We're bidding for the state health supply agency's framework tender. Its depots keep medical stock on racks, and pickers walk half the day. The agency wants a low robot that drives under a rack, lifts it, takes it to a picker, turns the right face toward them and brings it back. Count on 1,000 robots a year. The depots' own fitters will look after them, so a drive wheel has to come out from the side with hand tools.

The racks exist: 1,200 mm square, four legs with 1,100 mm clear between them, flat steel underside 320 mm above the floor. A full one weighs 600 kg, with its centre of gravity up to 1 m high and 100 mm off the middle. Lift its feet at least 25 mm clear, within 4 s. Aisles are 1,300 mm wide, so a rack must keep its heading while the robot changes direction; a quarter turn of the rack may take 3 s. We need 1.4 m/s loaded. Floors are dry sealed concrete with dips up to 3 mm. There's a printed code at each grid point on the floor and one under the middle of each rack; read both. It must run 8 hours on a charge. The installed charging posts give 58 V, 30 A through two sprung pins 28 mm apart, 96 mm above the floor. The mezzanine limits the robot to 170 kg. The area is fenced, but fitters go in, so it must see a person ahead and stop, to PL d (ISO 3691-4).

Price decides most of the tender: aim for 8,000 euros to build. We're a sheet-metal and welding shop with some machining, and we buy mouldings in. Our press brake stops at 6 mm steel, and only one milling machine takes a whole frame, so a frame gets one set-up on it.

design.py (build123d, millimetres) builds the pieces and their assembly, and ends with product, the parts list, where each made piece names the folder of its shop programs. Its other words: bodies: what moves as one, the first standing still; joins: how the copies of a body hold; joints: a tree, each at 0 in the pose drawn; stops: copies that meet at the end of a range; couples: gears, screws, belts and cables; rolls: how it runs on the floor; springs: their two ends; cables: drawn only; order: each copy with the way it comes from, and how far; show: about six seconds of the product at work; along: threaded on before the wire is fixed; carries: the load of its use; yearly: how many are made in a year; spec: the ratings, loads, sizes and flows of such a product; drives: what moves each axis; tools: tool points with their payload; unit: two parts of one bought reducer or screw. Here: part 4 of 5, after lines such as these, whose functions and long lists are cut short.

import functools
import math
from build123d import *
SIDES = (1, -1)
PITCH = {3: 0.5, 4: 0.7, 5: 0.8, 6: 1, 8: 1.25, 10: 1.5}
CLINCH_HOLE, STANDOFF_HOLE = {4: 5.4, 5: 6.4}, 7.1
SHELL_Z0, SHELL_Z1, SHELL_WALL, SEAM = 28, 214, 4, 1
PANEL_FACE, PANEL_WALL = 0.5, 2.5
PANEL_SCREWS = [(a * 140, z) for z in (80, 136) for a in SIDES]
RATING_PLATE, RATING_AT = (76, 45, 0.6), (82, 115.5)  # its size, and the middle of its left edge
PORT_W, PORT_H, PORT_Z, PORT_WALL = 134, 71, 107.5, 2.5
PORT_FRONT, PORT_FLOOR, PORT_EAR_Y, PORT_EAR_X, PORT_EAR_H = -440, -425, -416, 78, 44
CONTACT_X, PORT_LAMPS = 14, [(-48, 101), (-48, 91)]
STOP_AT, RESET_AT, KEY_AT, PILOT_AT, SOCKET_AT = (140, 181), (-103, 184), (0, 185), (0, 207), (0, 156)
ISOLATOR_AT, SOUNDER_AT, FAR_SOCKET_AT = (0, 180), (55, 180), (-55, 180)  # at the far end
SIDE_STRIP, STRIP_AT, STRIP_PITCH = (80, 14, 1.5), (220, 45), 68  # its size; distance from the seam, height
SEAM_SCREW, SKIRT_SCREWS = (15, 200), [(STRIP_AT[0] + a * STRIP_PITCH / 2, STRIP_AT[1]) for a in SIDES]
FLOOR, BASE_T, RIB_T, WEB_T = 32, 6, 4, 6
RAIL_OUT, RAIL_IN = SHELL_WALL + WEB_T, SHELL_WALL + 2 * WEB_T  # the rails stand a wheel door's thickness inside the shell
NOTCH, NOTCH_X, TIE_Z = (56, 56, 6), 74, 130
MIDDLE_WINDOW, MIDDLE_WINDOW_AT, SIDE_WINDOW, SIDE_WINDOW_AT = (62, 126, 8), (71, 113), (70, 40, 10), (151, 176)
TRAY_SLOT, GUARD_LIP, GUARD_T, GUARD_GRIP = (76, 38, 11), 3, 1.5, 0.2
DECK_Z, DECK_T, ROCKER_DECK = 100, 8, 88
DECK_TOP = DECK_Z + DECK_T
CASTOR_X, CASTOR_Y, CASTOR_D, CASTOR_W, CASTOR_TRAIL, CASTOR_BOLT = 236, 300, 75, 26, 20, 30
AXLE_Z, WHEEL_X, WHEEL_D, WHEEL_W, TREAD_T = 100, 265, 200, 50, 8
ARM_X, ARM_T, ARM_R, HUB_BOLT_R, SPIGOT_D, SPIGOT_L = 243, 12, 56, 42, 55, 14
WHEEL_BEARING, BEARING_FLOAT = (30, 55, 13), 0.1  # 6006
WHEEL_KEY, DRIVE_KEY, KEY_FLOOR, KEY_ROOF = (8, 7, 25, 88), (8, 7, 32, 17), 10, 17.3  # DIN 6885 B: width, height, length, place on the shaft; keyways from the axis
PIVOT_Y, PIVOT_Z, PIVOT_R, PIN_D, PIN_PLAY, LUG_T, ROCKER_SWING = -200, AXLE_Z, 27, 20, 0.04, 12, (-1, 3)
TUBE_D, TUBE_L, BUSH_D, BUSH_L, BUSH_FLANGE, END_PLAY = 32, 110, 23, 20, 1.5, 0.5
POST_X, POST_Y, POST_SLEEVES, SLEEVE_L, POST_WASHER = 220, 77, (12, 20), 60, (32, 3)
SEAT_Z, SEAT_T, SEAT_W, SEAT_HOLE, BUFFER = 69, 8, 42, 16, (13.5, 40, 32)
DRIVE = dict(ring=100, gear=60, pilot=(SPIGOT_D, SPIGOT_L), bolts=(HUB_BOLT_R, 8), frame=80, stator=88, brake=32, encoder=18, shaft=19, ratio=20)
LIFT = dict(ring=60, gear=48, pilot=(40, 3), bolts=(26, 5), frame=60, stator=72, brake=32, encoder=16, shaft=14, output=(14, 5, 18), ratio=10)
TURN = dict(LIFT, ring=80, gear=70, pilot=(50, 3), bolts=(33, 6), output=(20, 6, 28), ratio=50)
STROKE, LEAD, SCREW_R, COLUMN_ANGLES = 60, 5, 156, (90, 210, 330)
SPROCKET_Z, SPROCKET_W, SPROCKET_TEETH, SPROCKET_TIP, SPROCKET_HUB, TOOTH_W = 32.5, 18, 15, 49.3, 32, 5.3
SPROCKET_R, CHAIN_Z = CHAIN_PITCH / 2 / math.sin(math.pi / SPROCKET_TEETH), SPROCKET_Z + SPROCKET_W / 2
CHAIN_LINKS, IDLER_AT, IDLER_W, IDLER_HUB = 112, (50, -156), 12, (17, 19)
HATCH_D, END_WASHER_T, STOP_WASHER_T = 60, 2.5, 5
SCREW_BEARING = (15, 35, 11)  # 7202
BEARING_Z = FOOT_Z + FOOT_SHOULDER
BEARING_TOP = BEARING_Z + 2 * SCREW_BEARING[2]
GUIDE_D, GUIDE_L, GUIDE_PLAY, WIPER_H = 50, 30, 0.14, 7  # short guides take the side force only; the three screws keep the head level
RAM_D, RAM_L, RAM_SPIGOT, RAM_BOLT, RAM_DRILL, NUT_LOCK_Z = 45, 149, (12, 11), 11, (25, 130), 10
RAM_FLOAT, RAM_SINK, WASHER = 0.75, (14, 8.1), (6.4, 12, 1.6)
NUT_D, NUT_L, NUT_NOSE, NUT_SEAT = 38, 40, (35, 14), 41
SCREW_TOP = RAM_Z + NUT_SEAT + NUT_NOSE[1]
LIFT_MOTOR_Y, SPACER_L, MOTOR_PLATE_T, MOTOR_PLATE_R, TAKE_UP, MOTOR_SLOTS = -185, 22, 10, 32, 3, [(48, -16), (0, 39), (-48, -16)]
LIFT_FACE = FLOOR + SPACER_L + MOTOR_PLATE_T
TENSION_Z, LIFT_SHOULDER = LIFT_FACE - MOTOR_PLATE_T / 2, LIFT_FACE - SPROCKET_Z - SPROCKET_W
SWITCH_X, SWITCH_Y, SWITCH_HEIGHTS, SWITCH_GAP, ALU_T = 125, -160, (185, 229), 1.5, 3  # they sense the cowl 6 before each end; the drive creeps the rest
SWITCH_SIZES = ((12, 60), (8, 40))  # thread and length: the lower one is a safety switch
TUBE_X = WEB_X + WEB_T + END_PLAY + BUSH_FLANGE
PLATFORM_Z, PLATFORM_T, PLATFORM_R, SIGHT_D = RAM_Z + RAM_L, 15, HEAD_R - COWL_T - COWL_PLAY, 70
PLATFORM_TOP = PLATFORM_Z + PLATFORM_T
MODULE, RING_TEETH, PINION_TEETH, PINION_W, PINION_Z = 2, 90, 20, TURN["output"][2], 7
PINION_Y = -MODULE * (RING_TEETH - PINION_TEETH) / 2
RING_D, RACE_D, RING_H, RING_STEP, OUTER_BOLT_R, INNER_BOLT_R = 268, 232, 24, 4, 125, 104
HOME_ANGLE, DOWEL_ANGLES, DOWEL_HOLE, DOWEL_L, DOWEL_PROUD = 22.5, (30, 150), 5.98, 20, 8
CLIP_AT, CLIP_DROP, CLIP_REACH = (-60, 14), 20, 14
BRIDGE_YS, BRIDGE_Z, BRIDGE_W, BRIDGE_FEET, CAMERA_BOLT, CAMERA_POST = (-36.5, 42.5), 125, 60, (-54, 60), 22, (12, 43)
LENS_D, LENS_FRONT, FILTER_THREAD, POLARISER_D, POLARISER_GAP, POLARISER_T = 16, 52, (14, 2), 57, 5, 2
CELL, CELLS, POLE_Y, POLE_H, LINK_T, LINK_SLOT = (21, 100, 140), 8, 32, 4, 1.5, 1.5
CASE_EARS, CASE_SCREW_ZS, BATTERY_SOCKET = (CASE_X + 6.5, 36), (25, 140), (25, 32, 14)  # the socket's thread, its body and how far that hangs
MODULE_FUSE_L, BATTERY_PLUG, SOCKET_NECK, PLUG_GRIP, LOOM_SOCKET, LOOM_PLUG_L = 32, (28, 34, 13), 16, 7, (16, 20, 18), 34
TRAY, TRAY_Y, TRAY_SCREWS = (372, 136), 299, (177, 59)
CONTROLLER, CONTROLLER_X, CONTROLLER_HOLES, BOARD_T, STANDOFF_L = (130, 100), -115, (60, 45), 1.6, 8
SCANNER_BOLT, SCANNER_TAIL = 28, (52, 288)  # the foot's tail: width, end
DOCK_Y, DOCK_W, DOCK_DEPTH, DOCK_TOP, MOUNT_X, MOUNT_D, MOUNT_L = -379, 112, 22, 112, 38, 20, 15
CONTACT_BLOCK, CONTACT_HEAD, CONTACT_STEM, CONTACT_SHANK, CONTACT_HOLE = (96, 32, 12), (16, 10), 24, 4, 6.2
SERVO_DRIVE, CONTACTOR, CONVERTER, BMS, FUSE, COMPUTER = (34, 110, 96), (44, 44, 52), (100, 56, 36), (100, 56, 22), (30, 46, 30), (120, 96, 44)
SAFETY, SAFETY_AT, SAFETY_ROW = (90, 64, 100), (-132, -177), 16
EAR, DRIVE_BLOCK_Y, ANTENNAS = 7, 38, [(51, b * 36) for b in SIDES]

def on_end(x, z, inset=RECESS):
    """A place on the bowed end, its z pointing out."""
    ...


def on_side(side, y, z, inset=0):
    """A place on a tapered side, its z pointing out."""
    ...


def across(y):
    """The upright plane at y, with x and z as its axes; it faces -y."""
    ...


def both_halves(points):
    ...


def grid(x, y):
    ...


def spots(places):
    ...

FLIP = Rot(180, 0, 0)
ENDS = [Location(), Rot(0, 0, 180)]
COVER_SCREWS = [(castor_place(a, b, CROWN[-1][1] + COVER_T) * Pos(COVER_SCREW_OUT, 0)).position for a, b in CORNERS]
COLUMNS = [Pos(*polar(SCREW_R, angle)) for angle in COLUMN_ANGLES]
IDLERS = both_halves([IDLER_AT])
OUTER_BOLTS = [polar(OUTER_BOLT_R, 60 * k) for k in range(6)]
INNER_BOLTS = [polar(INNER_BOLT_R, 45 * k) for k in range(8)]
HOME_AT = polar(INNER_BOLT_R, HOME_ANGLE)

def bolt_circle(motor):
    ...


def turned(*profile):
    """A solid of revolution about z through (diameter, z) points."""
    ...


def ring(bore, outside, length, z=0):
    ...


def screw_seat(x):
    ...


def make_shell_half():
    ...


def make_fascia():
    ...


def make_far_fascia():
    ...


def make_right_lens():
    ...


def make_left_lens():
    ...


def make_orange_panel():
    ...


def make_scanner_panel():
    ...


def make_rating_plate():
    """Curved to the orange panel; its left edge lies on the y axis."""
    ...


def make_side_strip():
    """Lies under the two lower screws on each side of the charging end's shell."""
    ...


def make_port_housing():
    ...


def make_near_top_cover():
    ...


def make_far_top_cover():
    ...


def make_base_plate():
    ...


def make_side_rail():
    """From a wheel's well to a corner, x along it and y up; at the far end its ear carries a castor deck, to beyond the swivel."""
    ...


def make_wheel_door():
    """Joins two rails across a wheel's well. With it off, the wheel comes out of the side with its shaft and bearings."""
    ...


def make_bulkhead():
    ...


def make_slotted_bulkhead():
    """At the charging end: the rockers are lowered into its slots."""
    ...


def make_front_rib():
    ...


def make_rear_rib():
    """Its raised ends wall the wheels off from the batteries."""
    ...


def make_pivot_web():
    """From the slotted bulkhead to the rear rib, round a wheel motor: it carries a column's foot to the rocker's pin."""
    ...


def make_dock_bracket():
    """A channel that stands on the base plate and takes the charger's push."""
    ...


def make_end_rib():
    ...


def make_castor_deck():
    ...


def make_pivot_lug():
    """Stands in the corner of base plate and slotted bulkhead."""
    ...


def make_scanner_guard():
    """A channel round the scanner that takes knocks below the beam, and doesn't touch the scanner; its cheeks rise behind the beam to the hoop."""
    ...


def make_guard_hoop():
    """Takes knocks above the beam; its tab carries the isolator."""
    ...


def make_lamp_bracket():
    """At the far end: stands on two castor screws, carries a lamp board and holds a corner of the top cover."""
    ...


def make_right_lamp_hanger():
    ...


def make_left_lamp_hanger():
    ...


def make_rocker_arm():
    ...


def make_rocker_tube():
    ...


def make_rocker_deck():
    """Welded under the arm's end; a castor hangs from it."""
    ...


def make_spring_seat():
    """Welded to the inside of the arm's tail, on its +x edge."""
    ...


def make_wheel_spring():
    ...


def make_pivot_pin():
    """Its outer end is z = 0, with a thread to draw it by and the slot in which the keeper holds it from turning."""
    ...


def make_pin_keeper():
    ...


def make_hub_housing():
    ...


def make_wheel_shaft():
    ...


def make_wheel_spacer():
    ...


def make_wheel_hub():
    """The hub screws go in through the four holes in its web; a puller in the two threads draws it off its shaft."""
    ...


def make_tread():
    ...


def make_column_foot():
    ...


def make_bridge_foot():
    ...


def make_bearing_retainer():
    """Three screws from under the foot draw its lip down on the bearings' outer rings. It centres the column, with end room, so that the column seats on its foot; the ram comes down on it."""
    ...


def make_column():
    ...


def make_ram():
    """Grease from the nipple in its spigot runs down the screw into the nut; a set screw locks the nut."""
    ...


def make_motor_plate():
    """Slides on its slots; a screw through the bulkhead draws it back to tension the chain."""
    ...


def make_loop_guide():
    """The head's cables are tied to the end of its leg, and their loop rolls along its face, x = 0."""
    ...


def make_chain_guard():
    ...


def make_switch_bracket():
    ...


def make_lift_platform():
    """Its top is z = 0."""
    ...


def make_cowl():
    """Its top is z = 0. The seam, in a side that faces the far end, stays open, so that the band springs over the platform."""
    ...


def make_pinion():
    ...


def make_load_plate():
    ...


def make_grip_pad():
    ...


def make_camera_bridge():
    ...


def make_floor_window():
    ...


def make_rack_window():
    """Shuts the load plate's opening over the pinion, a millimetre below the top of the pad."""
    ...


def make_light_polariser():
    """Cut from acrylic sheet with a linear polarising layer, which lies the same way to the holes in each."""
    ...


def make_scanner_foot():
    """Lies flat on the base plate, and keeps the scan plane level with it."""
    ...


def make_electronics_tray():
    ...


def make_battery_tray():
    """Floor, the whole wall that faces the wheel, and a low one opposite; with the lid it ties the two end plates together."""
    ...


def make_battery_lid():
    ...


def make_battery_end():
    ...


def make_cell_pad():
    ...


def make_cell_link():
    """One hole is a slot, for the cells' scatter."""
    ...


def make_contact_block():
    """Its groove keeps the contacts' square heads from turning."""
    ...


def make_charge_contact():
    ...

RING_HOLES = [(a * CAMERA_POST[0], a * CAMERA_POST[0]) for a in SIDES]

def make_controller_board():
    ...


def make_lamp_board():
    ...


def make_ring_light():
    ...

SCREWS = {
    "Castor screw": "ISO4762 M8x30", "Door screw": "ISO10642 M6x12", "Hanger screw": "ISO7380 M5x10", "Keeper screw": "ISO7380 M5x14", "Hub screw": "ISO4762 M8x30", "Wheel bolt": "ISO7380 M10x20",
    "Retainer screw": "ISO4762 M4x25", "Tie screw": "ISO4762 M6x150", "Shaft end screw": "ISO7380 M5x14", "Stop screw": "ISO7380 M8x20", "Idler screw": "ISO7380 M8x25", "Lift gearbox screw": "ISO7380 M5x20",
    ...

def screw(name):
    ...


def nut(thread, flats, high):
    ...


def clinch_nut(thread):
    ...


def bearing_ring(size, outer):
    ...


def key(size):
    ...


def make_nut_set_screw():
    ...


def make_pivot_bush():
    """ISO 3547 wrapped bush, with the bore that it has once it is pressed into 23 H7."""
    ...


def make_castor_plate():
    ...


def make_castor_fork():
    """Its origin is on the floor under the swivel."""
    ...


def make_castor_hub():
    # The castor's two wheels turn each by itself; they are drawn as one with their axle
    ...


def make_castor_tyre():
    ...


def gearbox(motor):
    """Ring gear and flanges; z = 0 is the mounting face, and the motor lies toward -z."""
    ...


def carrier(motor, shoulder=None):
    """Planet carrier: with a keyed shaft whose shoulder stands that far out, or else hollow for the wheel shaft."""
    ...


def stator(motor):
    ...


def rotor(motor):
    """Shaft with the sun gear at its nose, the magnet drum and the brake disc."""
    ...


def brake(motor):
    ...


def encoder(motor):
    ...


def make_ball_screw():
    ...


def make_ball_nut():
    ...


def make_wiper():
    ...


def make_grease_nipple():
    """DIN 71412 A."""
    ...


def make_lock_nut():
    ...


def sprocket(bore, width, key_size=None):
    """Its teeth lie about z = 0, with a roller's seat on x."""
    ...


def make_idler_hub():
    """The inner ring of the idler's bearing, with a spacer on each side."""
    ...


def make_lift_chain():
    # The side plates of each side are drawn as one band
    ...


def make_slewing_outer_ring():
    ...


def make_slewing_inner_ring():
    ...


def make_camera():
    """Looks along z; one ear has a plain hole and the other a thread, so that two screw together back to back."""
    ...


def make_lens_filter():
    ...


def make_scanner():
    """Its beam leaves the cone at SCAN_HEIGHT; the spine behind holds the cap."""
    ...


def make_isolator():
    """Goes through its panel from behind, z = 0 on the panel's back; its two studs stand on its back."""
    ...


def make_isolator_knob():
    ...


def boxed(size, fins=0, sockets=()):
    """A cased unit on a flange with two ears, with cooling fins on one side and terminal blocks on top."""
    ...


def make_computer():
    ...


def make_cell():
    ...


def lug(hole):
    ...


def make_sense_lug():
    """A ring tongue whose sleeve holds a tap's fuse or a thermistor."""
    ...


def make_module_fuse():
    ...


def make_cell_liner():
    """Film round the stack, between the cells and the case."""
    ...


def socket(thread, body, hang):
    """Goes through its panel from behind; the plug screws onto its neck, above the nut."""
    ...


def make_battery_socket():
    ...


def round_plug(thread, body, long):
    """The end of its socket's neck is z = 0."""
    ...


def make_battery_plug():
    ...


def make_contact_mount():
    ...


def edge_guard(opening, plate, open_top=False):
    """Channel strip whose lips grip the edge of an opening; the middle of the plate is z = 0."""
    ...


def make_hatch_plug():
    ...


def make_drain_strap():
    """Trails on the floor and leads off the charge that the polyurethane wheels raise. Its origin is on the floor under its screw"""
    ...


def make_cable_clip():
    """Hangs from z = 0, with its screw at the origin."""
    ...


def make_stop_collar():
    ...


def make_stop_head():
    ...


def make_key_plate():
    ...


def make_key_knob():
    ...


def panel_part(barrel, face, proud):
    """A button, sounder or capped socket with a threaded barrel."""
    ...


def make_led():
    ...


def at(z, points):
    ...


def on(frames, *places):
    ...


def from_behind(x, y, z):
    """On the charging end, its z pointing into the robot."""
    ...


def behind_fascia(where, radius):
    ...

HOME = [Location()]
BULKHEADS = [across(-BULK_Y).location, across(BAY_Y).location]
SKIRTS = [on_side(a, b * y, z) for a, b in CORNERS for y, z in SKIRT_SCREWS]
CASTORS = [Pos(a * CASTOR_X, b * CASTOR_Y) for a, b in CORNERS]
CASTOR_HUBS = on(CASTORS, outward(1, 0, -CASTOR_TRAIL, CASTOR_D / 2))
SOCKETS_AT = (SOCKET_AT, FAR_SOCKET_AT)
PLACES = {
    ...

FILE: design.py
    "Side window guard": on(BULKHEADS[:1], *at(RIB_T / 2, both_halves([SIDE_WINDOW_AT]))),
    "Slot guard": [Pos(0, TRAY_Y - TRAY_SLOT[1] / 2, DECK_TOP + ALU_T / 2)],
    "Cable clip": [Pos(*CLIP_AT, PLATFORM_Z)],
    "Clip screw": [Pos(*CLIP_AT, PLATFORM_Z - 4) * FLIP],
    # covers; the far end has the charging end's shell and lamps
    "Shell half": ENDS,
    "Shell screw": [on_side(a, b * SEAM_SCREW[0], SEAM_SCREW[1]) for b in SIDES[::-1] for a in SIDES] + SKIRTS[:4],
    "Side strip": [on_side(a, -STRIP_AT[0], STRIP_AT[1]) for a in SIDES],
    "Strip screw": on(SKIRTS[4:], Pos(0, 0, SIDE_STRIP[2])),
    "Fascia": HOME,
    "Far fascia": ENDS[1:],
    "Right lens": HOME,
    "Left lens": HOME,
    "Far right lens": ENDS[1:],
    "Far left lens": ENDS[1:],
    "Orange panel": HOME,
    "Scanner panel": ENDS[1:],
    "Panel screw": on(ENDS, *(from_behind(x, screw_seat(x), z) for x, z in PANEL_SCREWS)),

    "Rating plate": [on_end(*RATING_AT, PANEL_FACE)],
    "Port housing": HOME,
    "Port screw": [from_behind(a * PORT_EAR_X, PORT_EAR_Y + PORT_WALL, PORT_Z) for a in SIDES],
    "Amber lamp": [across(PORT_FLOOR + PORT_WALL + 1).location * Pos(PORT_LAMPS[0])],
    "Green lamp": [across(PORT_FLOOR + PORT_WALL + 1).location * Pos(PORT_LAMPS[1]), *on(ENDS, behind_fascia(PILOT_AT, 3) * Pos(0, 0, -1))],
    "Stop collar": on(ENDS, on_end(*STOP_AT)),
    "Stop head": on(ENDS, on_end(*STOP_AT)),
    "Stop nut": on(ENDS, behind_fascia(STOP_AT, 16) * FLIP),
    "Reset button": on(ENDS, on_end(*RESET_AT)),
    "Key switch": [on_end(*KEY_AT)],
    "Key knob": [on_end(*KEY_AT)],
    "Sounder": [ENDS[1] * on_end(*SOUNDER_AT)],
    "Button nut": [end * behind_fascia(where, 11) * FLIP for end, middle in zip(ENDS, (KEY_AT, SOUNDER_AT)) for where in (RESET_AT, middle)],
    "Service socket": [end * on_end(*where) for end, where in zip(ENDS, SOCKETS_AT)],
    "Socket nut": [end * behind_fascia(where, 8) * FLIP for end, where in zip(ENDS, SOCKETS_AT)],
    "Near top cover": HOME,
    "Far top cover": HOME,
    "Cover screw": [Pos(p) for p in COVER_SCREWS],
}


def placed(name, shape=None):
    shape = screw(name) if shape is None else shape
    return [place * shape for place in PLACES[name]]


if __name__ == "__main__":
    assembly = Compound(children=[
        *placed("Base plate", make_base_plate()),  # Base plate
        *placed("Side rail", make_side_rail()),  # Side rail
        *placed("Slotted bulkhead", make_slotted_bulkhead()),  # Slotted bulkhead
        *placed("Bulkhead", make_bulkhead()),  # Bulkhead
        *placed("Front rib", make_front_rib()),  # Front rib
        *placed("Rear rib", make_rear_rib()),  # Rear rib
        *placed("Pivot web", make_pivot_web()),  # Pivot web
        *placed("Bridge foot", make_bridge_foot()),  # Bridge foot
        *placed("Column foot", make_column_foot()),  # Column foot
        *placed("End rib", make_end_rib()),  # End rib
        *placed("Castor deck", make_castor_deck()),  # Castor deck
        *placed("Pivot lug", make_pivot_lug()),  # Pivot lug
        *placed("Dock bracket", make_dock_bracket()),  # Dock bracket
        *placed("Scanner guard", make_scanner_guard()),  # Scanner guard
        *placed("Guard hoop", make_guard_hoop()),  # Guard hoop
        *placed("Skirt standoff", ring(4, STANDOFF_HOLE, RAIL_IN - SHELL_WALL)),  # Skirt standoff
        *placed("Wheel door", make_wheel_door()),  # Wheel door
        *placed("Door screw"),  # Door screw
        *placed("Castor plate", make_castor_plate()),  # Castor plate
        *placed("Castor fork", make_castor_fork()),  # Castor fork
        *placed("Castor hub", make_castor_hub()),  # Castor hub
        *placed("Castor tyre", make_castor_tyre()),  # Castor tyre
        *placed("Castor screw"),  # Castor screw
        *placed("Castor nut", nut(8, 13, 6.8)),  # Castor nut
        *placed("Lamp bracket", make_lamp_bracket()),  # Lamp bracket
        *placed("Right lamp hanger", make_right_lamp_hanger()),  # Right lamp hanger
        *placed("Left lamp hanger", make_left_lamp_hanger()),  # Left lamp hanger
        *placed("Hanger nut", clinch_nut(5)),  # Hanger nut
        *placed("Hanger screw"),  # Hanger screw
        *placed("Cover nut", clinch_nut(5)),  # Cover nut
        *placed("Standoff", ring(3, 4.2, STANDOFF_L)),  # Standoff
        *placed("Lamp board", make_lamp_board()),  # Lamp board
        *placed("Board screw"),  # Board screw
        *placed("Rocker arm", make_rocker_arm()),  # Rocker arm
        *placed("Rocker tube", make_rocker_tube()),  # Rocker tube
        *placed("Rocker deck", make_rocker_deck()),  # Rocker deck
        *placed("Spring seat", make_spring_seat()),  # Spring seat
        *placed("Pivot bush", make_pivot_bush()),  # Pivot bush
        *placed("Pivot pin", make_pivot_pin()),  # Pivot pin
        *placed("Pin keeper", make_pin_keeper()),  # Pin keeper
        *placed("Keeper screw"),  # Keeper screw
        *placed("Rocker buffer", ring(*BUFFER)),  # Rocker buffer
        *placed("Lower sleeve", ring(8.4, POST_SLEEVES[0], SLEEVE_L)),  # Lower sleeve
        *placed("Upper sleeve", ring(8.4, POST_SLEEVES[1], SLEEVE_L)),  # Upper sleeve
        *placed("Wheel spring", make_wheel_spring()),  # Wheel spring
        *placed("Post washer", ring(8.4, *POST_WASHER)),  # Post washer
        *placed("Post screw"),  # Post screw
        *placed("Drive gearbox", gearbox(DRIVE)),  # Drive gearbox
        *placed("Drive carrier", carrier(DRIVE)),  # Drive carrier
        *placed("Drive stator", stator(DRIVE)),  # Drive stator
        *placed("Drive rotor", rotor(DRIVE)),  # Drive rotor
        *placed("Drive brake", brake(DRIVE)),  # Drive brake
        *placed("Drive encoder", encoder(DRIVE)),  # Drive encoder
        *placed("Hub housing", make_hub_housing()),  # Hub housing
        *placed("Hub screw"),  # Hub screw
        *placed("Wheel bearing inner ring", bearing_ring(WHEEL_BEARING, False)),  # Wheel bearing inner ring
        *placed("Wheel bearing outer ring", bearing_ring(WHEEL_BEARING, True)),  # Wheel bearing outer ring
        *placed("Wheel shaft", make_wheel_shaft()),  # Wheel shaft
        *placed("Drive key", key(DRIVE_KEY)),  # Drive key
        *placed("Wheel key", key(WHEEL_KEY)),  # Wheel key
        *placed("Wheel spacer", make_wheel_spacer()),  # Wheel spacer
        *placed("Wheel hub", make_wheel_hub()),  # Wheel hub
        *placed("Tread", make_tread()),  # Tread
        *placed("Wheel washer", ring(10.5, 40, 3)),  # Wheel washer
        *placed("Wheel bolt"),  # Wheel bolt
        *placed("Screw bearing inner ring", bearing_ring(SCREW_BEARING, False)),  # Screw bearing inner ring
        *placed("Screw bearing outer ring", bearing_ring(SCREW_BEARING, True)),  # Screw bearing outer ring
        *placed("Lock nut", make_lock_nut()),  # Lock nut
        *placed("Bearing retainer", make_bearing_retainer()),  # Bearing retainer
        *placed("Retainer screw"),  # Retainer screw
        *placed("Column", make_column()),  # Column
        *placed("Guide bush", ring(RAM_D + GUIDE_PLAY, GUIDE_D + 0.06, GUIDE_L)),  # Guide bush
        *placed("Wiper", make_wiper()),  # Wiper
        *placed("Tie screw"),  # Tie screw
        *placed("Ball screw", make_ball_screw()),  # Ball screw
        *placed("Ball nut", make_ball_nut()),  # Ball nut
        *placed("Nut set screw", make_nut_set_screw()),  # Nut set screw
        *placed("Stop washer", ring(8.4, 24, STOP_WASHER_T)),  # Stop washer
        *placed("Stop screw"),  # Stop screw
        *placed("Ram", make_ram()),  # Ram
        *placed("Grease nipple", make_grease_nipple()),  # Grease nipple
        *placed("Screw sprocket", sprocket(12, SPROCKET_W, (4, 1.8))),  # Screw sprocket
        *placed("Motor sprocket", sprocket(LIFT["output"][0], SPROCKET_W, (LIFT["output"][1], 2.3))),  # Motor sprocket
        *placed("Idler sprocket", sprocket(IDLER_HUB[0] + 0.1, IDLER_W)),  # Idler sprocket
        *placed("Idler hub", make_idler_hub()),  # Idler hub
        *placed("Idler screw"),  # Idler screw
        *placed("Shaft end washer", ring(5.3, 20, END_WASHER_T)),  # Shaft end washer
        *placed("Shaft end screw"),  # Shaft end screw
        *placed("Lift chain", make_lift_chain()),  # Lift chain
        *placed("Lift gearbox", gearbox(LIFT)),  # Lift gearbox
        *placed("Lift carrier", carrier(LIFT, LIFT_SHOULDER)),  # Lift carrier
        *placed("Lift stator", stator(LIFT)),  # Lift stator
        *placed("Lift rotor", rotor(LIFT)),  # Lift rotor
        *placed("Lift brake", brake(LIFT)),  # Lift brake
        *placed("Lift encoder", encoder(LIFT)),  # Lift encoder
        *placed("Motor plate", make_motor_plate()),  # Motor plate
        *placed("Lift gearbox screw"),  # Lift gearbox screw
        *placed("Spacer", ring(6.4, 14, SPACER_L)),  # Spacer
        *placed("Washer", ring(*WASHER)),  # Washer
        *placed("Motor plate screw"),  # Motor plate screw
        *placed("Tension screw"),  # Tension screw
        *placed("Hatch plug", make_hatch_plug()),  # Hatch plug
        *placed("Loop guide", make_loop_guide()),  # Loop guide
        *placed("Guide screw"),  # Guide screw
        *placed("Chain guard", make_chain_guard()),  # Chain guard
        *placed("Chain guard screw"),  # Chain guard screw
        *placed("Switch bracket", make_switch_bracket()),  # Switch bracket
        *placed("Lift safety switch", ring(0, *SWITCH_SIZES[0], -SWITCH_SIZES[0][1])),  # Lift safety switch
        *placed("Safety switch nut", nut(12, 18, 6)),  # Safety switch nut
        *placed("Proximity switch", ring(0, *SWITCH_SIZES[1], -SWITCH_SIZES[1][1])),  # Proximity switch
        *placed("Switch nut", nut(8, 13, 4)),  # Switch nut
        *placed("Lift platform", make_lift_platform()),  # Lift platform
        *placed("Ram washer", ring(*WASHER)),  # Ram washer
        *placed("Ram screw"),  # Ram screw
        *placed("Cowl", make_cowl()),  # Cowl
        *placed("Cowl screw"),  # Cowl screw
        *placed("Turn gearbox", gearbox(TURN)),  # Turn gearbox
        *placed("Turn carrier", carrier(TURN, PINION_Z)),  # Turn carrier
        *placed("Turn stator", stator(TURN)),  # Turn stator
        *placed("Turn rotor", rotor(TURN)),  # Turn rotor
        *placed("Turn brake", brake(TURN)),  # Turn brake
        *placed("Turn encoder", encoder(TURN)),  # Turn encoder
        *placed("Turn gearbox screw"),  # Turn gearbox screw
        *placed("Pinion", make_pinion()),  # Pinion
        *placed("Pinion washer", ring(5.3, 28, END_WASHER_T)),  # Pinion washer
        *placed("Dowel", turned((0, 0), (4.8, 0), (6, 0.6), (6, DOWEL_L - 0.6), (4.8, DOWEL_L), (0, DOWEL_L))),  # Dowel
        *placed("Slewing outer ring", make_slewing_outer_ring()),  # Slewing outer ring
        *placed("Slewing inner ring", make_slewing_inner_ring()),  # Slewing inner ring
        *placed("Ring bolt"),  # Ring bolt
        *placed("Home flag"),  # Home flag
        *placed("Load plate", make_load_plate()),  # Load plate
        *placed("Plate screw"),  # Plate screw
        *placed("Grip pad", make_grip_pad()),  # Grip pad
        *placed("Camera bridge", make_camera_bridge()),  # Camera bridge
        *placed("Bracket screw"),  # Bracket screw
        *placed("Camera", make_camera()),  # Camera
        *placed("Camera screw"),  # Camera screw
        *placed("Ring light", make_ring_light()),  # Ring light
        *placed("Light spacer", ring(3.2, 6, POLARISER_GAP)),  # Light spacer
        *placed("Light polariser", make_light_polariser()),  # Light polariser
        *placed("Light screw"),  # Light screw
        *placed("Lens filter", make_lens_filter()),  # Lens filter
        *placed("Floor window", make_floor_window()),  # Floor window
        *placed("Rack window", make_rack_window()),  # Rack window
        *placed("Scanner foot", make_scanner_foot()),  # Scanner foot
        *placed("Laser scanner", make_scanner()),  # Laser scanner
        *placed("Scanner screw"),  # Scanner screw
        *placed("Scanner foot screw"),  # Scanner foot screw
        *placed("Isolator", make_isolator()),  # Isolator
        *placed("Isolator nut", nut(22, 27, 6)),  # Isolator nut
        *placed("Isolator knob", make_isolator_knob()),  # Isolator knob
        *placed("Battery tray", make_battery_tray()),  # Battery tray
        *placed("Battery lid", make_battery_lid()),  # Battery lid
        *placed("Battery end", make_battery_end()),  # Battery end
        *placed("Cell liner", make_cell_liner()),  # Cell liner
        *placed("Cell", make_cell()),  # Cell
        *placed("Cell pad", make_cell_pad()),  # Cell pad
        *placed("Cell link", make_cell_link()),  # Cell link
        *placed("Module fuse", make_module_fuse()),  # Module fuse
        *placed("Battery lug", lug(4)),  # Battery lug
        *placed("Tap lug", make_sense_lug()),  # Tap lug
        *placed("Thermistor", make_sense_lug()),  # Thermistor
        *placed("Cell screw"),  # Cell screw
        *placed("Battery socket", make_battery_socket()),  # Battery socket
        *placed("Battery socket nut", nut(BATTERY_SOCKET[0], 30, 5)),  # Battery socket nut
        *placed("Battery plug", make_battery_plug()),  # Battery plug
        *placed("Clinch nut", clinch_nut(4)),  # Clinch nut
        *placed("Battery lid screw"),  # Battery lid screw
        *placed("Battery screw"),  # Battery screw
        *placed("Servo drive", boxed(SERVO_DRIVE, 10, [(-2, k * DRIVE_BLOCK_Y, 24, 26) for k in (1, 0, -1)])),  # Servo drive
        *placed("Contactor", boxed(CONTACTOR, 0, [(a * 12, 0, 14, 20) for a in SIDES])),  # Contactor
        *placed("Converter", boxed(CONVERTER, 6, [(0, 0, 60, 14)])),  # Converter
        *placed("Battery manager", boxed(BMS, 6, [(0, 0, 60, 14)])),  # Battery manager
        *placed("Main fuse", boxed(FUSE, 0, [(0, b * 14, 14, 12) for b in SIDES])),  # Main fuse
        *placed("Port fuse", boxed(FUSE, 0, [(0, b * 14, 14, 12) for b in SIDES])),  # Port fuse
        *placed("Safety controller", boxed(SAFETY, 0, [(0, b * SAFETY_ROW, 80, 14) for b in SIDES])),  # Safety controller
        *placed("Loom socket", socket(*LOOM_SOCKET)),  # Loom socket
        *placed("Loom socket nut", nut(LOOM_SOCKET[0], 19, 4)),  # Loom socket nut
        *placed("Loom plug", round_plug(*LOOM_SOCKET[:2], LOOM_PLUG_L)),  # Loom plug
        *placed("Contact mount", make_contact_mount()),  # Contact mount
        *placed("Mount screw"),  # Mount screw
        *placed("Contact block", make_contact_block()),  # Contact block
        *placed("Block screw"),  # Block screw
        *placed("Charge contact", make_charge_contact()),  # Charge contact
        *placed("Contact lug", lug(6)),  # Contact lug
        *placed("Contact nut", nut(6, 10, 5.2)),  # Contact nut
        *placed("Unit screw"),  # Unit screw
        *placed("Earth lug", lug(5)),  # Earth lug
        *placed("Earth screw"),  # Earth screw
        *placed("Drain strap", make_drain_strap()),  # Drain strap
        *placed("Strap screw"),  # Strap screw
        *placed("Electronics tray", make_electronics_tray()),  # Electronics tray
        *placed("Tray screw"),  # Tray screw
        *placed("Computer", make_computer()),  # Computer
        *placed("Antenna", turned((0, -6), (6, -6), (6, 0), (10, 0), (10, 18), (7, 56), (0, 58))),  # Antenna
        *placed("Controller board", make_controller_board()),  # Controller board
        *placed("Front notch guard", edge_guard(NOTCH, WEB_T, True)),  # Front notch guard
        *placed("Notch guard", edge_guard(NOTCH, RIB_T, True)),  # Notch guard
        *placed("Middle window guard", edge_guard(MIDDLE_WINDOW, RIB_T)),  # Middle window guard
        *placed("Side window guard", edge_guard(SIDE_WINDOW, RIB_T)),  # Side window guard
        *placed("Slot guard", edge_guard(TRAY_SLOT, ALU_T)),  # Slot guard
        *placed("Cable clip", make_cable_clip()),  # Cable clip
        *placed("Clip screw"),  # Clip screw
        *placed("Shell half", make_shell_half()),  # Shell half
        *placed("Shell screw"),  # Shell screw
        *placed("Side strip", make_side_strip()),  # Side strip
        *placed("Strip screw"),  # Strip screw
        *placed("Fascia", make_fascia()),  # Fascia
        *placed("Far fascia", make_far_fascia()),  # Far fascia
        *placed("Right lens", make_right_lens()),  # Right lens
        *placed("Left lens", make_left_lens()),  # Left lens
        *placed("Far right lens", make_right_lens()),  # Far right lens
        *placed("Far left lens", make_left_lens()),  # Far left lens
        *placed("Orange panel", make_orange_panel()),  # Orange panel
        *placed("Scanner panel", make_scanner_panel()),  # Scanner panel
        *placed("Panel screw"),  # Panel screw
        *placed("Rating plate", make_rating_plate()),  # Rating plate
        *placed("Port housing", make_port_housing()),  # Port housing
        *placed("Port screw"),  # Port screw
        *placed("Amber lamp", make_led()),  # Amber lamp
        *placed("Green lamp", make_led()),  # Green lamp
        *placed("Stop collar", make_stop_collar()),  # Stop collar
        *placed("Stop head", make_stop_head()),  # Stop head
        *placed("Stop nut", nut(22, 27, 6)),  # Stop nut
        *placed("Reset button", panel_part(16, 20, 5)),  # Reset button
        *placed("Key switch", make_key_plate()),  # Key switch
        *placed("Key knob", make_key_knob()),  # Key knob
        *placed("Sounder", panel_part(16, 24, 4)),  # Sounder
        *placed("Button nut", nut(16, 19, 4)),  # Button nut
        *placed("Service socket", panel_part(12, 19.5, 13)),  # Service socket
        *placed("Socket nut", nut(12, 14, 3)),  # Socket nut
        *placed("Near top cover", make_near_top_cover()),  # Near top cover
        *placed("Far top cover", make_far_top_cover()),  # Far top cover
        *placed("Cover screw"),  # Cover screw
    ])


# ---------------------------------------------------------------- the product


def every(*pieces):
    return [f"{piece}-{k + 1}" for piece in pieces for k in range(len(PLACES[piece]))]


def some(piece, *numbers):
    return [f"{piece}-{k}" for k in numbers]


def share(k, count, *pieces):
    """The copies of these pieces that belong to the k-th of count like units."""
    return [copy for piece in pieces for n, copy in enumerate(every(piece)) if n * count // len(PLACES[piece]) == k - 1]


def place_of(copy):
    piece, _, number = copy.rpartition("-")
    return PLACES[piece][int(number) - 1]


def put(copies, way=(0, 0, 1), travel=260):
    return {"put": copies, "from": list(way), "travel": travel}


def drive_in(copies, travel=40, sense=1):
    """Steps that bring copies in along their own axes, those of one direction together."""
    ways = {}
    for copy in copies:
        ways.setdefault(tuple(round(v * sense, 4) + 0 for v in place_of(copy).z_axis.direction), []).append(copy)
    return [put(group, way, travel) for way, group in ways.items()]


def slide_in(copies, centre, travel=20):
    """Steps that bring copies in level, each toward the axis through centre."""
    ways = [place_of(copy).position - centre.position for copy in copies]
    return [put([copy], [round(v, 4) + 0 for v in Vector(way.X, way.Y).normalized()], travel) for copy, way in zip(copies, ways)]


def each(copies, way=(0, 0, 1), travel=260):
    return [put([copy], way, travel) for copy in copies]


def group(name, *steps):
    return {"group": name, "steps": [{"put": steps[0]}, *steps[1:]]}


def made(folder, material, finish, **words):
    return {"folder": folder, "material": material, "finish": finish, **words}


def alike(material, finish, *names):
    return {name: made(name.lower().replace(" ", "_"), material, finish) for name in names}


def bought(name, finish, grams=None, threads=None, **words):
    return {"bought": name, "finish": finish, **({"grams": grams} if grams else {}), **({"threads": threads} if threads else {}), **words}


def tapped(d, points, z0, z1, pitch=None, male=False):
    return [{"male": male, "d": d, "pitch": pitch or PITCH[d], "from": [x, y, z0], "to": [x, y, z1]} for x, y in points]


def gearmotor(prefix, motor, name, grams, carrier_threads=None):
    looks = {"gearbox": "steel", "carrier": "steel", "stator": "black paint", "rotor": "steel", "brake": "dark grey paint", "encoder": "black plastic"}
    threads = {"gearbox": tapped(motor["bolts"][1], bolt_circle(motor), 0, -18), "carrier": carrier_threads}
    return {f"{prefix} {part}": bought(name, look, mass, threads.get(part)) for (part, look), mass in zip(looks.items(), grams)}


MIDDLE = [(0, 0)]
S235, SHEET_ALU, PROFILE, FREE_CUTTING = "mild steel S235", "aluminium 5052-H32", "aluminium 6063-T6", "free-cutting steel 11SMnPb30"
FRAME, CASTOR = "#2b2d2e paint", "twin-wheel swivel castor 75 mm, 400 kg at 6 km/h, plate 80 x 80, holes 9 at 60 x 60"
BALL_SCREW, SLEWING_RING, STOP = "ball screw 20 x 5 with nut, M35 nose, no upper wiper, keyed end", "four-point slewing ring 268 x 28, sealed, 90 inner teeth module 2", "emergency stop button 22 mm, 40 mm mushroom, twist release, 2 NC contacts 24 V 3 A"
KEY_SWITCH, IDLER = "key switch 16 mm, off - run - brakes released, 2 poles, 24 V 2 A", "idler sprocket 06B, 15 teeth, with a sealed ball bearing and spacers for M8"
BATTERY_ISOLATOR = "battery isolator switch 100 A 60 V DC, one-hole mounting M22, knob for a padlock"
CHASSIS = ("Base plate", "Side rail", "Slotted bulkhead", "Bulkhead", "Front rib", "Rear rib", "Pivot web", "End rib", "Pivot lug", "Dock bracket", "Scanner guard", "Bridge foot", "Column foot", "Castor deck", "Guard hoop")
WHEELS, SCREW_NUMBERS = ((1, 1, "right"), (2, -1, "left")), (1, 2, 3)
GEARMOTOR = ("gearbox", "carrier", "stator", "rotor", "brake", "encoder")
parts_of = lambda prefix: [f"{prefix} {part}" for part in GEARMOTOR]

PIECES = {
    **alike(S235, FRAME, *CHASSIS, "Wheel door"),
    **alike(S235, "zinc steel", "Rocker arm", "Rocker tube", "Rocker deck", "Spring seat", "Pin keeper", "Motor plate"),
    **alike("steel DC01", "zinc steel", "Lamp bracket", "Right lamp hanger", "Left lamp hanger", "Chain guard", "Battery tray", "Battery lid"),
    **alike(SHEET_ALU, "aluminium", "Switch bracket", "Loop guide", "Camera bridge", "Scanner foot", "Electronics tray", "Battery end"),
    **alike(FREE_CUTTING, "zinc steel", "Hub housing", "Wheel spacer"),
    "Bearing retainer": made("bearing_retainer", FREE_CUTTING, "blackened steel"),
    **alike("FR4", "green plastic", "Controller board", "Lamp board", "Ring light"),
    "Pivot pin": made("pivot_pin", "steel C45", "steel"),
    "Wheel shaft": made("wheel_shaft", "steel C45", "steel"),
    "Wheel spring": made("wheel_spring", "spring steel", "blackened steel"),
    "Wheel hub": made("wheel_hub", "cast iron", "#202020 paint"),
    "Tread": made("tread", "TPU", "#6b3a26 plastic"),
    "Column": made("column", PROFILE, "aluminium"),
    "Ram": made("ram", "hardened shaft steel", "steel", threads=tapped(NUT_NOSE[0], MIDDLE, NUT_SEAT, NUT_SEAT + NUT_NOSE[1] + 2, 1.5)),
    "Lift platform": made("lift_platform", "aluminium 6061-T6", "#1c1d1c paint", threads=tapped(8, [HOME_AT], 0, -PLATFORM_T, 1)),
    "Cowl": made("cowl", "steel DC01", "#1c1d1c paint"),
    "Pinion": made("pinion", "case-hardening steel 16MnCr5", "blackened steel"),
    "Load plate": made("load_plate", S235, "#1c1d1c paint"),
    "Grip pad": made("grip_pad", "rubber NBR", "black rubber"),
    "Cell link": made("cell_link", "copper", "#c9ccce tin"),
    "Cell pad": made("cell_pad", "foam", "black rubber"),
    "Contact block": made("contact_block", "phenolic laminate", "#3a2a1e plastic"),
    "Charge contact": made("charge_contact", "brass C360", "#3c3a34 black nickel", threads=tapped(6, MIDDLE, -CONTACT_SHANK, -CONTACT_STEM, male=True)),
    "Shell half": made("shell_half", "ABS", "#7a7d6c plastic"),
    **alike("ABS", "#282a25 plastic", "Near top cover", "Far top cover"),
    **alike("ABS", "#3a403f plastic", "Fascia", "Far fascia"),
    **alike("ABS", "#cf4e12 plastic", "Orange panel", "Scanner panel"),
    "Rating plate": made("rating_plate", SHEET_ALU, "#858a84 anodised"),
    "Side strip": made("side_strip", SHEET_ALU, "#7a7d6c paint"),
    "Floor window": made("floor_window", "acrylic", "clear"),
    "Rack window": made("rack_window", "acrylic", "clear"),
    "Light polariser": made("light_polariser", "acrylic", "clear"),
    "Right lens": made("right_lens", "PC", "#e4e2d6 plastic"),
    "Left lens": made("left_lens", "PC", "#e4e2d6 plastic"),
    "Far right lens": made("right_lens", "PC", "#c2aca0 plastic"),
    "Far left lens": made("left_lens", "PC", "#c2aca0 plastic"),
    "Port housing": made("port_housing", "ABS V0", "#181a18 plastic"),
    **{name: {"bought": size} for name, size in SCREWS.items()},
    "Shell screw": bought(SCREWS["Shell screw"], "#7a7d6c paint"),
    **{name: bought(SCREWS[name], "blackened steel") for name in ("Cowl screw", "Cover screw", "Strip screw")},
    "Nut set screw": {"bought": "ISO4026 M4x4"},
    "Cover nut": {"bought": "CLINCH M5"},
    "Hanger nut": {"bought": "CLINCH M5"},
    "Clinch nut": {"bought": "CLINCH M4"},
    "Standoff": {"bought": f"STANDOFF M3x{STANDOFF_L}"},
    "Skirt standoff": {"bought": f"STANDOFF M4x{RAIL_IN - SHELL_WALL}"},
    "Castor nut": {"bought": "ISO4032 M8"},
    "Washer": {"bought": "ISO7089 M6"},
    "Ram washer": {"bought": "ISO7089 M6"},
    "Safety switch nut": {"bought": "ISO4035 M12x1"},
    "Switch nut": {"bought": "ISO4035 M8x1"},
    "Contact nut": {"bought": "ISO4032 M6"},
    "Dowel": {"bought": f"ISO2338 6x{DOWEL_L}"},
    "Amber lamp": bought("LED 5", "#ffb020 plastic"),
    "Green lamp": bought("LED 5", "#b8d840 plastic"),
    "Castor plate": bought(CASTOR, "zinc steel", 420),
    "Castor fork": bought(CASTOR, "blackened steel", 540),
    "Castor hub": bought(CASTOR, "#1e1f1d paint", 470),
    "Castor tyre": bought(CASTOR, "#6d7066 rubber", 58),
    "Pivot bush": bought("flanged wrapped bush, PTFE lined, 20 x 23 x 21.5", "steel", 19),
    "Guide bush": bought("wrapped bush, acetal lined with grease pockets, 45 x 50 x 30", "steel", 72),
    "Wiper": bought("rod wiper 45 x 55 x 7", "black rubber", 9, material="rubber NBR"),
    "Grease nipple": bought("grease nipple DIN 71412 A M6", "zinc steel", 2, tapped(6, MIDDLE, 0, -5.5, male=True)),
    "Rocker buffer": bought("polyurethane spring ISO 10069-1, 40 x 13.5 x 32, 90 Shore A", "#c8a020 rubber", 44, material="TPU"),
    "Lower sleeve": bought(f"steel spacer 8.4 x {POST_SLEEVES[0]} x {SLEEVE_L}", "zinc steel", 27),
    "Upper sleeve": bought(f"steel spacer 8.4 x {POST_SLEEVES[1]} x {SLEEVE_L}", "zinc steel", 122),
    "Post washer": bought("large washer 8.4 x 32 x 3", "zinc steel", 18),
    "Contact mount": bought("rubber mount 20 x 15, M6 nuts at both ends", "black rubber", 14, tapped(6, MIDDLE, 0, 7) + tapped(6, MIDDLE, MOUNT_L, MOUNT_L - 7), material="rubber NR"),
    **gearmotor("Drive", DRIVE, "planetary gearbox 20:1, hollow output 28 H7 on bearings for 3 kN of thrust, with servo motor 48 V 750 W 2.4 N m, 24 V brake and safety encoder (sin/cos, PL d, two outputs)", (1750, 950, 1750, 650, 600, 120)),
    **gearmotor("Lift", LIFT, "planetary gearbox 10:1 with servo motor 48 V 400 W 1.27 N m, 24 V brake 1.5 N m and encoder", (560, 300, 850, 300, 350, 80), tapped(5, MIDDLE, LIFT_FACE - SPROCKET_Z - 0.5, LIFT_FACE - SPROCKET_Z - 14.5)),
    **gearmotor("Turn", TURN, "planetary gearbox 50:1, size 80, 110 N m rated, 175 peak, output bearings for 5 kN, with servo motor 48 V 400 W 1.27 N m, 24 V brake 1.5 N m and encoder", (1450, 950, 850, 300, 350, 80), tapped(5, MIDDLE, PINION_Z + PINION_W - 0.5, PINION_Z + PINION_W - 14.5)),
    "Wheel bearing inner ring": bought("ball bearing 6006-2RS, 30 x 55 x 13", "steel", 45),
    "Wheel bearing outer ring": bought("ball bearing 6006-2RS, 30 x 55 x 13", "steel", 72),
    "Screw bearing inner ring": bought("angular contact ball bearing 7202-2RS, 15 x 35 x 11", "steel", 17),
    "Screw bearing outer ring": bought("angular contact ball bearing 7202-2RS, 15 x 35 x 11", "steel", 30),
    "Drive key": bought("parallel key DIN 6885 B 8 x 7 x 32", "steel", 14),
    "Wheel key": bought("parallel key DIN 6885 B 8 x 7 x 25", "steel", 11),
    "Wheel washer": bought("shaft end washer 10.5 x 40 x 3", "blackened steel", 28),
    "Stop washer": bought("hardened thick washer 8.4 x 24 x 5", "blackened steel", 15),
    "Shaft end washer": bought("shaft end washer 5.3 x 20 x 2.5", "zinc steel", 6),
    "Pinion washer": bought("shaft end washer 5.3 x 28 x 2.5", "zinc steel", 12),
    "Lock nut": bought("bearing lock nut M15 x 1", "blackened steel", 13, tapped(15, MIDDLE, 0, -6, 1)),
    "Ball screw": bought(BALL_SCREW, "steel", 330, tapped(8, MIDDLE, SCREW_TOP, SCREW_TOP - 18) + tapped(5, MIDDLE, SPROCKET_Z + 0.5, SPROCKET_Z + 14.5) + tapped(15, MIDDLE, BEARING_Z, SPROCKET_Z + SPROCKET_W, 1, True)),
    "Ball nut": bought(BALL_SCREW, "steel", 280, tapped(NUT_NOSE[0], MIDDLE, 0, NUT_NOSE[1], 1.5, True)),
    "Screw sprocket": bought("sprocket 06B, 15 teeth, hardened, keyed bore 12", "blackened steel", 125),
    "Motor sprocket": bought("sprocket 06B, 15 teeth, hardened, keyed bore 14", "blackened steel", 120),
    "Idler sprocket": bought(IDLER, "blackened steel", 80),
    "Idler hub": bought(IDLER, "steel", 33),
    "Lift chain": bought(f"roller chain 06B-1, self-lubricating, {CHAIN_LINKS} links with a connecting link", "blackened steel", 460),
    "Spacer": bought(f"steel spacer 6.4 x 14 x {SPACER_L}", "zinc steel", 21),
    "Hatch plug": bought("blind grommet for a 60 hole in 6 plate", "black rubber", 11, material="rubber EPDM"),
    **{name: bought(f"clip-on edge protection strip, {length} long", "black rubber", material="rubber EPDM") for name, length in (("Front notch guard", 110), ("Notch guard", 110), ("Middle window guard", 360), ("Side window guard", 200), ("Slot guard", 210))},
    "Cable clip": bought("cable tie on a screw mount", "black plastic", 3, material="PA6"),
    "Proximity switch": bought("inductive proximity switch M8, 24 V, 2.5 mm", "chrome", 20, tapped(8, MIDDLE, 0, -34, 1, True)),
    "Lift safety switch": bought("inductive safety switch M12, 24 V, 4 mm, PL d, two OSSD outputs", "chrome", 45, tapped(12, MIDDLE, 0, -50, 1, True)),
    "Slewing outer ring": bought(SLEWING_RING, "steel", 2500, tapped(8, OUTER_BOLTS, 0, RING_H)),
    "Slewing inner ring": bought(SLEWING_RING, "steel", 3100, tapped(8, INNER_BOLTS, RING_H, 0) + tapped(4, [HOME_AT], 0, 11)),
    "Camera": bought("code reading camera with lens, USB 3, 5 V 2 W", "black paint", 95, tapped(4, [(-CAMERA_BOLT, 0)], 0, 5) + tapped(3, RING_HOLES, CAMERA_POST[1], CAMERA_POST[1] - 9) + tapped(FILTER_THREAD[0], MIDDLE, LENS_FRONT, LENS_FRONT - FILTER_THREAD[1] - 0.5, 0.5)),
    "Lens filter": bought("linear polarising filter M14 x 0.5, turning mount with a lock", "clear", 2, tapped(FILTER_THREAD[0], MIDDLE, 0, -FILTER_THREAD[1], 0.5, True), material="glass"),
    "Light spacer": bought(f"spacer 3.2 x 6 x {POLARISER_GAP}", "black plastic", material="PA6"),
    "Laser scanner": bought("safety laser scanner 80 x 80 x 95, 24 V 6 W, PL d, 5 m protective range, 32 switched field sets, two OSSD outputs", "#e3c51c plastic", 800, tapped(5, grid(SCANNER_BOLT, SCANNER_BOLT), 0, 10)),
    "Isolator": bought(BATTERY_ISOLATOR, "black plastic", 140, tapped(22, MIDDLE, RIB_T, RIB_T + 7, 1, True)),

    "Isolator knob": bought(BATTERY_ISOLATOR, "#9c1a14 plastic", 8),
    "Isolator nut": bought("panel nut M22 x 1", "zinc steel", 10, tapped(22, MIDDLE, 0, 6, 1)),
    "Cell": bought("rechargeable prismatic LiFePO4 cell 3.2 V 30 Ah", "#2a62b0 plastic", 720, tapped(4, [(0, b * POLE_Y) for b in SIDES], CELL[2] + POLE_H, CELL[2] + POLE_H - 9)),
    "Cell liner": bought("insulating film 0.5 thick, 180 wide, from the roll", "black plastic", 55, material="PC V0", flexible=True),
    "Module fuse": bought("bolt-on fuse 80 A 70 V with a crimp end for 10 mm2", "#e8e4d8 plastic", 14),
    "Battery socket": bought("touch-proof battery socket M25, 2 poles 80 A and 12 signal poles", "black plastic", 40, tapped(BATTERY_SOCKET[0], MIDDLE, 0, SOCKET_NECK, 1.5, True)),
    "Battery socket nut": bought("panel nut M25 x 1.5", "zinc steel", 11, tapped(BATTERY_SOCKET[0], MIDDLE, 0, 5, 1.5)),
    "Battery plug": bought("keyed angle plug with a coupling ring M25, 2 poles 80 A and 12 signal poles", "#e06a10 plastic", 45, tapped(BATTERY_SOCKET[0], MIDDLE, -PLUG_GRIP, 0, 1.5)),
    "Loom socket": bought("panel socket M16, 19 poles", "chrome", 18, tapped(LOOM_SOCKET[0], MIDDLE, 0, SOCKET_NECK, 1, True)),
    "Loom socket nut": bought("panel nut M16 x 1", "zinc steel", 3, tapped(16, MIDDLE, 0, 4, 1)),
    "Loom plug": bought("keyed cable plug M16, 19 poles", "black plastic", 22, tapped(LOOM_SOCKET[0], MIDDLE, -PLUG_GRIP, 0, 1)),
    "Battery lug": bought("ring lug 10 mm2 M4", "copper", 2),
    "Tap lug": bought("ring lug 0.5 mm2 M4 with a 1 A fuse in its sleeve", "copper", 1),
    "Thermistor": bought("NTC thermistor 10 k, insulated, in a ring lug M4", "black plastic", 1),
    "Contact lug": bought("ring lug 6 mm2 M6", "copper", 3),
    "Earth lug": bought("ring lug 2.5 mm2 M5", "copper", 2),  # its seat is scraped bare after coating
    "Drain strap": bought("antistatic strap of conductive rubber with an eyelet for M5, 20 x 2 x 80", "black rubber", 5, material="rubber NBR"),
    "Servo drive": bought("servo drive 48 V 20 A, 60 A peak, 24 V logic and brake supply, CAN, two-channel safe torque off, brake output with a release input", "#30343a paint", 480),
    "Contactor": bought("DC contactor 48 V 100 A, 24 V coil, with precharge and a mirror contact", "black plastic", 260),
    "Converter": bought("DC converter 36-72 V to 24 V 200 W, two inputs through diodes", "aluminium", 380),
    "Battery manager": bought("battery protection and management unit 16S LiFePO4 80 A with thermistors, switch input, CAN", "#8a1c18 paint", 240),
    "Main fuse": bought("fuse block with a 63 A and a 10 A fuse, 80 V", "black plastic", 70),
    "Port fuse": bought("fuse block with a 40 A and a 5 A fuse, 80 V", "black plastic", 70),
    "Safety controller": bought("safety controller 24 V 5 W, PL e, safe speed and direction from two sin/cos encoders, two-channel inputs and outputs, delayed outputs, contactor monitoring", "#e3c51c plastic", 320),
    "Computer": bought("fanless navigation computer 24 V 25 W with Wi-Fi and inertial sensor", "#44474a paint", 780, tapped(6, ANTENNAS, COMPUTER[2], COMPUTER[2] - 7, 0.7)),
    "Antenna": bought("Wi-Fi stub antenna, SMA", "black plastic", 10, tapped(6, MIDDLE, 0, -6, 0.7, True)),
    "Stop collar": bought(STOP, "#d8cf2a plastic", 32, tapped(22, MIDDLE, -1, -16, 1, True)),
    "Stop head": bought(STOP, "#9c1a14 plastic", 16),
    "Stop nut": bought("panel nut M22 x 1", "zinc steel", 10, tapped(22, MIDDLE, 0, 6, 1)),
    "Reset button": bought("push button 16 mm, 24 V 1 A", "#b02018 plastic", 12, tapped(16, MIDDLE, -1, -14, 1, True)),
    "Key switch": bought(KEY_SWITCH, "#c8ccc4 paint", 30, tapped(16, MIDDLE, -1, -14, 1, True)),
    "Key knob": bought(KEY_SWITCH, "black plastic", 3),
    "Sounder": bought("panel sounder 16 mm, 24 V 20 mA", "black plastic", 10, tapped(16, MIDDLE, -1, -14, 1, True)),
    "Button nut": bought("panel nut M16 x 1", "zinc steel", 3, tapped(16, MIDDLE, 0, 4, 1)),
    "Service socket": bought("service socket M12 with cap", "black plastic", 14, tapped(12, MIDDLE, -1, -14, 1, True)),
    "Socket nut": bought("panel nut M12 x 1", "zinc steel", 1, tapped(12, MIDDLE, 0, 3, 1)),
}

BODIES = {
    "chassis": ["Base plate-1"],
    "lift": every("Lift platform", "Ram", "Ball nut", "Ram washer", "Ram screw", "Cowl", "Cowl screw", "Turn gearbox", "Turn stator", "Turn brake", "Turn encoder", "Turn gearbox screw", "Dowel", "Slewing outer ring", "Ring bolt", "Cable clip", "Clip screw", "Guide screw", "Nut set screw", "Grease nipple") + ["Proximity switch-2", "Switch nut-3", "Loop guide-2"],
    "turntable": every("Load plate", "Slewing inner ring", "Home flag", "Plate screw", "Grip pad", "Rack window"),
    "pinion": ["Pinion-1", "Turn carrier-1", "Pinion washer-1", "Shaft end screw-5"],
    "turn rotor": ["Turn rotor-1"],
    "lift sprocket": ["Lift carrier-1", "Motor sprocket-1", "Shaft end washer-4", "Shaft end screw-4"],
    **{f"idler {k}": [f"Idler sprocket-{k}"] for k in (1, 2)},
    "lift rotor": ["Lift rotor-1"],
    **{f"screw {k}": share(k, 3, "Ball screw", "Screw bearing inner ring", "Lock nut", "Stop washer", "Stop screw", "Screw sprocket") + [f"Shaft end washer-{k}", f"Shaft end screw-{k}"] for k in SCREW_NUMBERS},
    **{f"{side} rocker": share(k, 2, "Rocker arm", "Rocker tube", "Rocker deck", "Spring seat", "Pivot bush", "Drive gearbox", "Drive stator", "Drive brake", "Drive encoder", "Hub housing", "Hub screw", "Wheel bearing outer ring") + share(k + 2, 4, "Castor plate", "Castor screw", "Castor nut") for k, _, side in WHEELS},
    **{f"{side} wheel": share(k, 2, "Wheel shaft", "Drive carrier", "Wheel bearing inner ring", "Drive key", "Wheel key", "Wheel spacer", "Wheel hub", "Tread", "Wheel washer", "Wheel bolt") for k, _, side in WHEELS},
    **{f"{side} rotor": [f"Drive rotor-{k}"] for k, _, side in WHEELS},
    **{f"castor {k}": [f"Castor fork-{k}"] for k in range(1, 5)},
    **{f"castor wheel {k}": share(k, 4, "Castor hub", "Castor tyre") for k in range(1, 5)},
}


def hinge(name, parent, point, axis, **words):
    return {"name": name, "type": "hinge", "on": parent, "moves": name, "at": list(point), "axis": list(axis), **words}


X_AXIS, Z_AXIS, BELOW = (1, 0, 0), (0, 0, 1), (0, 0, -1)
# Stop heads, buttons, the key and the isolator's knob move within their bought units and have no joints here
JOINTS = [
    *(hinge(f"{side} rocker", "chassis", (a * (TUBE_X + TUBE_L / 2), PIVOT_Y, PIVOT_Z), X_AXIS, range=list(ROCKER_SWING)) for _, a, side in WHEELS),
    *(hinge(f"{side} wheel", f"{side} rocker", (a * (WHEEL_X + WHEEL_W / 2), 0, AXLE_Z), X_AXIS) for _, a, side in WHEELS),
    *(hinge(f"{side} rotor", f"{side} rocker", (a * (ARM_X - DRIVE["gear"]), 0, AXLE_Z), X_AXIS) for _, a, side in WHEELS),
    {"name": "lift", "type": "slide", "on": "chassis", "moves": "lift", "at": [0, 0, PLATFORM_Z], "axis": list(Z_AXIS), "range": [-STROKE, 0]},
    *(hinge(f"screw {k}", "chassis", (*point, BEARING_TOP - SCREW_BEARING[2]), Z_AXIS) for k, point in zip(SCREW_NUMBERS, spots(COLUMNS))),
    hinge("lift sprocket", "chassis", (0, LIFT_MOTOR_Y, LIFT_FACE), Z_AXIS),
    *(hinge(f"idler {k + 1}", "chassis", (*point, CHAIN_Z), Z_AXIS) for k, point in enumerate(IDLERS)),
    hinge("lift rotor", "chassis", (0, LIFT_MOTOR_Y, LIFT_FACE + LIFT["gear"]), Z_AXIS),
    hinge("turntable", "lift", (0, 0, PLATFORM_TOP + RING_H / 2), Z_AXIS),
    hinge("pinion", "lift", (0, PINION_Y, PLATFORM_Z), Z_AXIS),
    hinge("turn rotor", "lift", (0, PINION_Y, PLATFORM_Z - TURN["gear"]), Z_AXIS),
    *(hinge(f"castor {k + 1}", ("chassis", "chassis", "right rocker", "left rocker")[k], (x, y, DECK_Z - 10), Z_AXIS) for k, (x, y) in enumerate(spots(CASTORS))),
    *(hinge(f"castor wheel {k + 1}", f"castor {k + 1}", (x, y, CASTOR_D / 2), X_AXIS) for k, (x, y) in enumerate(spots(CASTOR_HUBS))),
]


def stack(k):
    """End plates, pads and cells of a battery module, in their order."""
    (first, last), pads = share(k, 2, "Battery end"), share(k, 2, "Cell pad")
    return [first, *(copy for pair in zip(pads, share(k, 2, "Cell")) for copy in pair), pads[-1], last]


GUARDS = {"Front rib-1": every("Front notch guard"), "Rear rib-1": every("Notch guard"), "Slotted bulkhead-1": share(1, 2, "Middle window guard") + every("Side window guard"), "Bulkhead-1": share(2, 2, "Middle window guard")}
LAMP_HOLDERS = every("Lamp bracket", "Right lamp hanger", "Left lamp hanger")
FASCIAS, PANELS = every("Fascia", "Far fascia"), every("Orange panel", "Scanner panel")
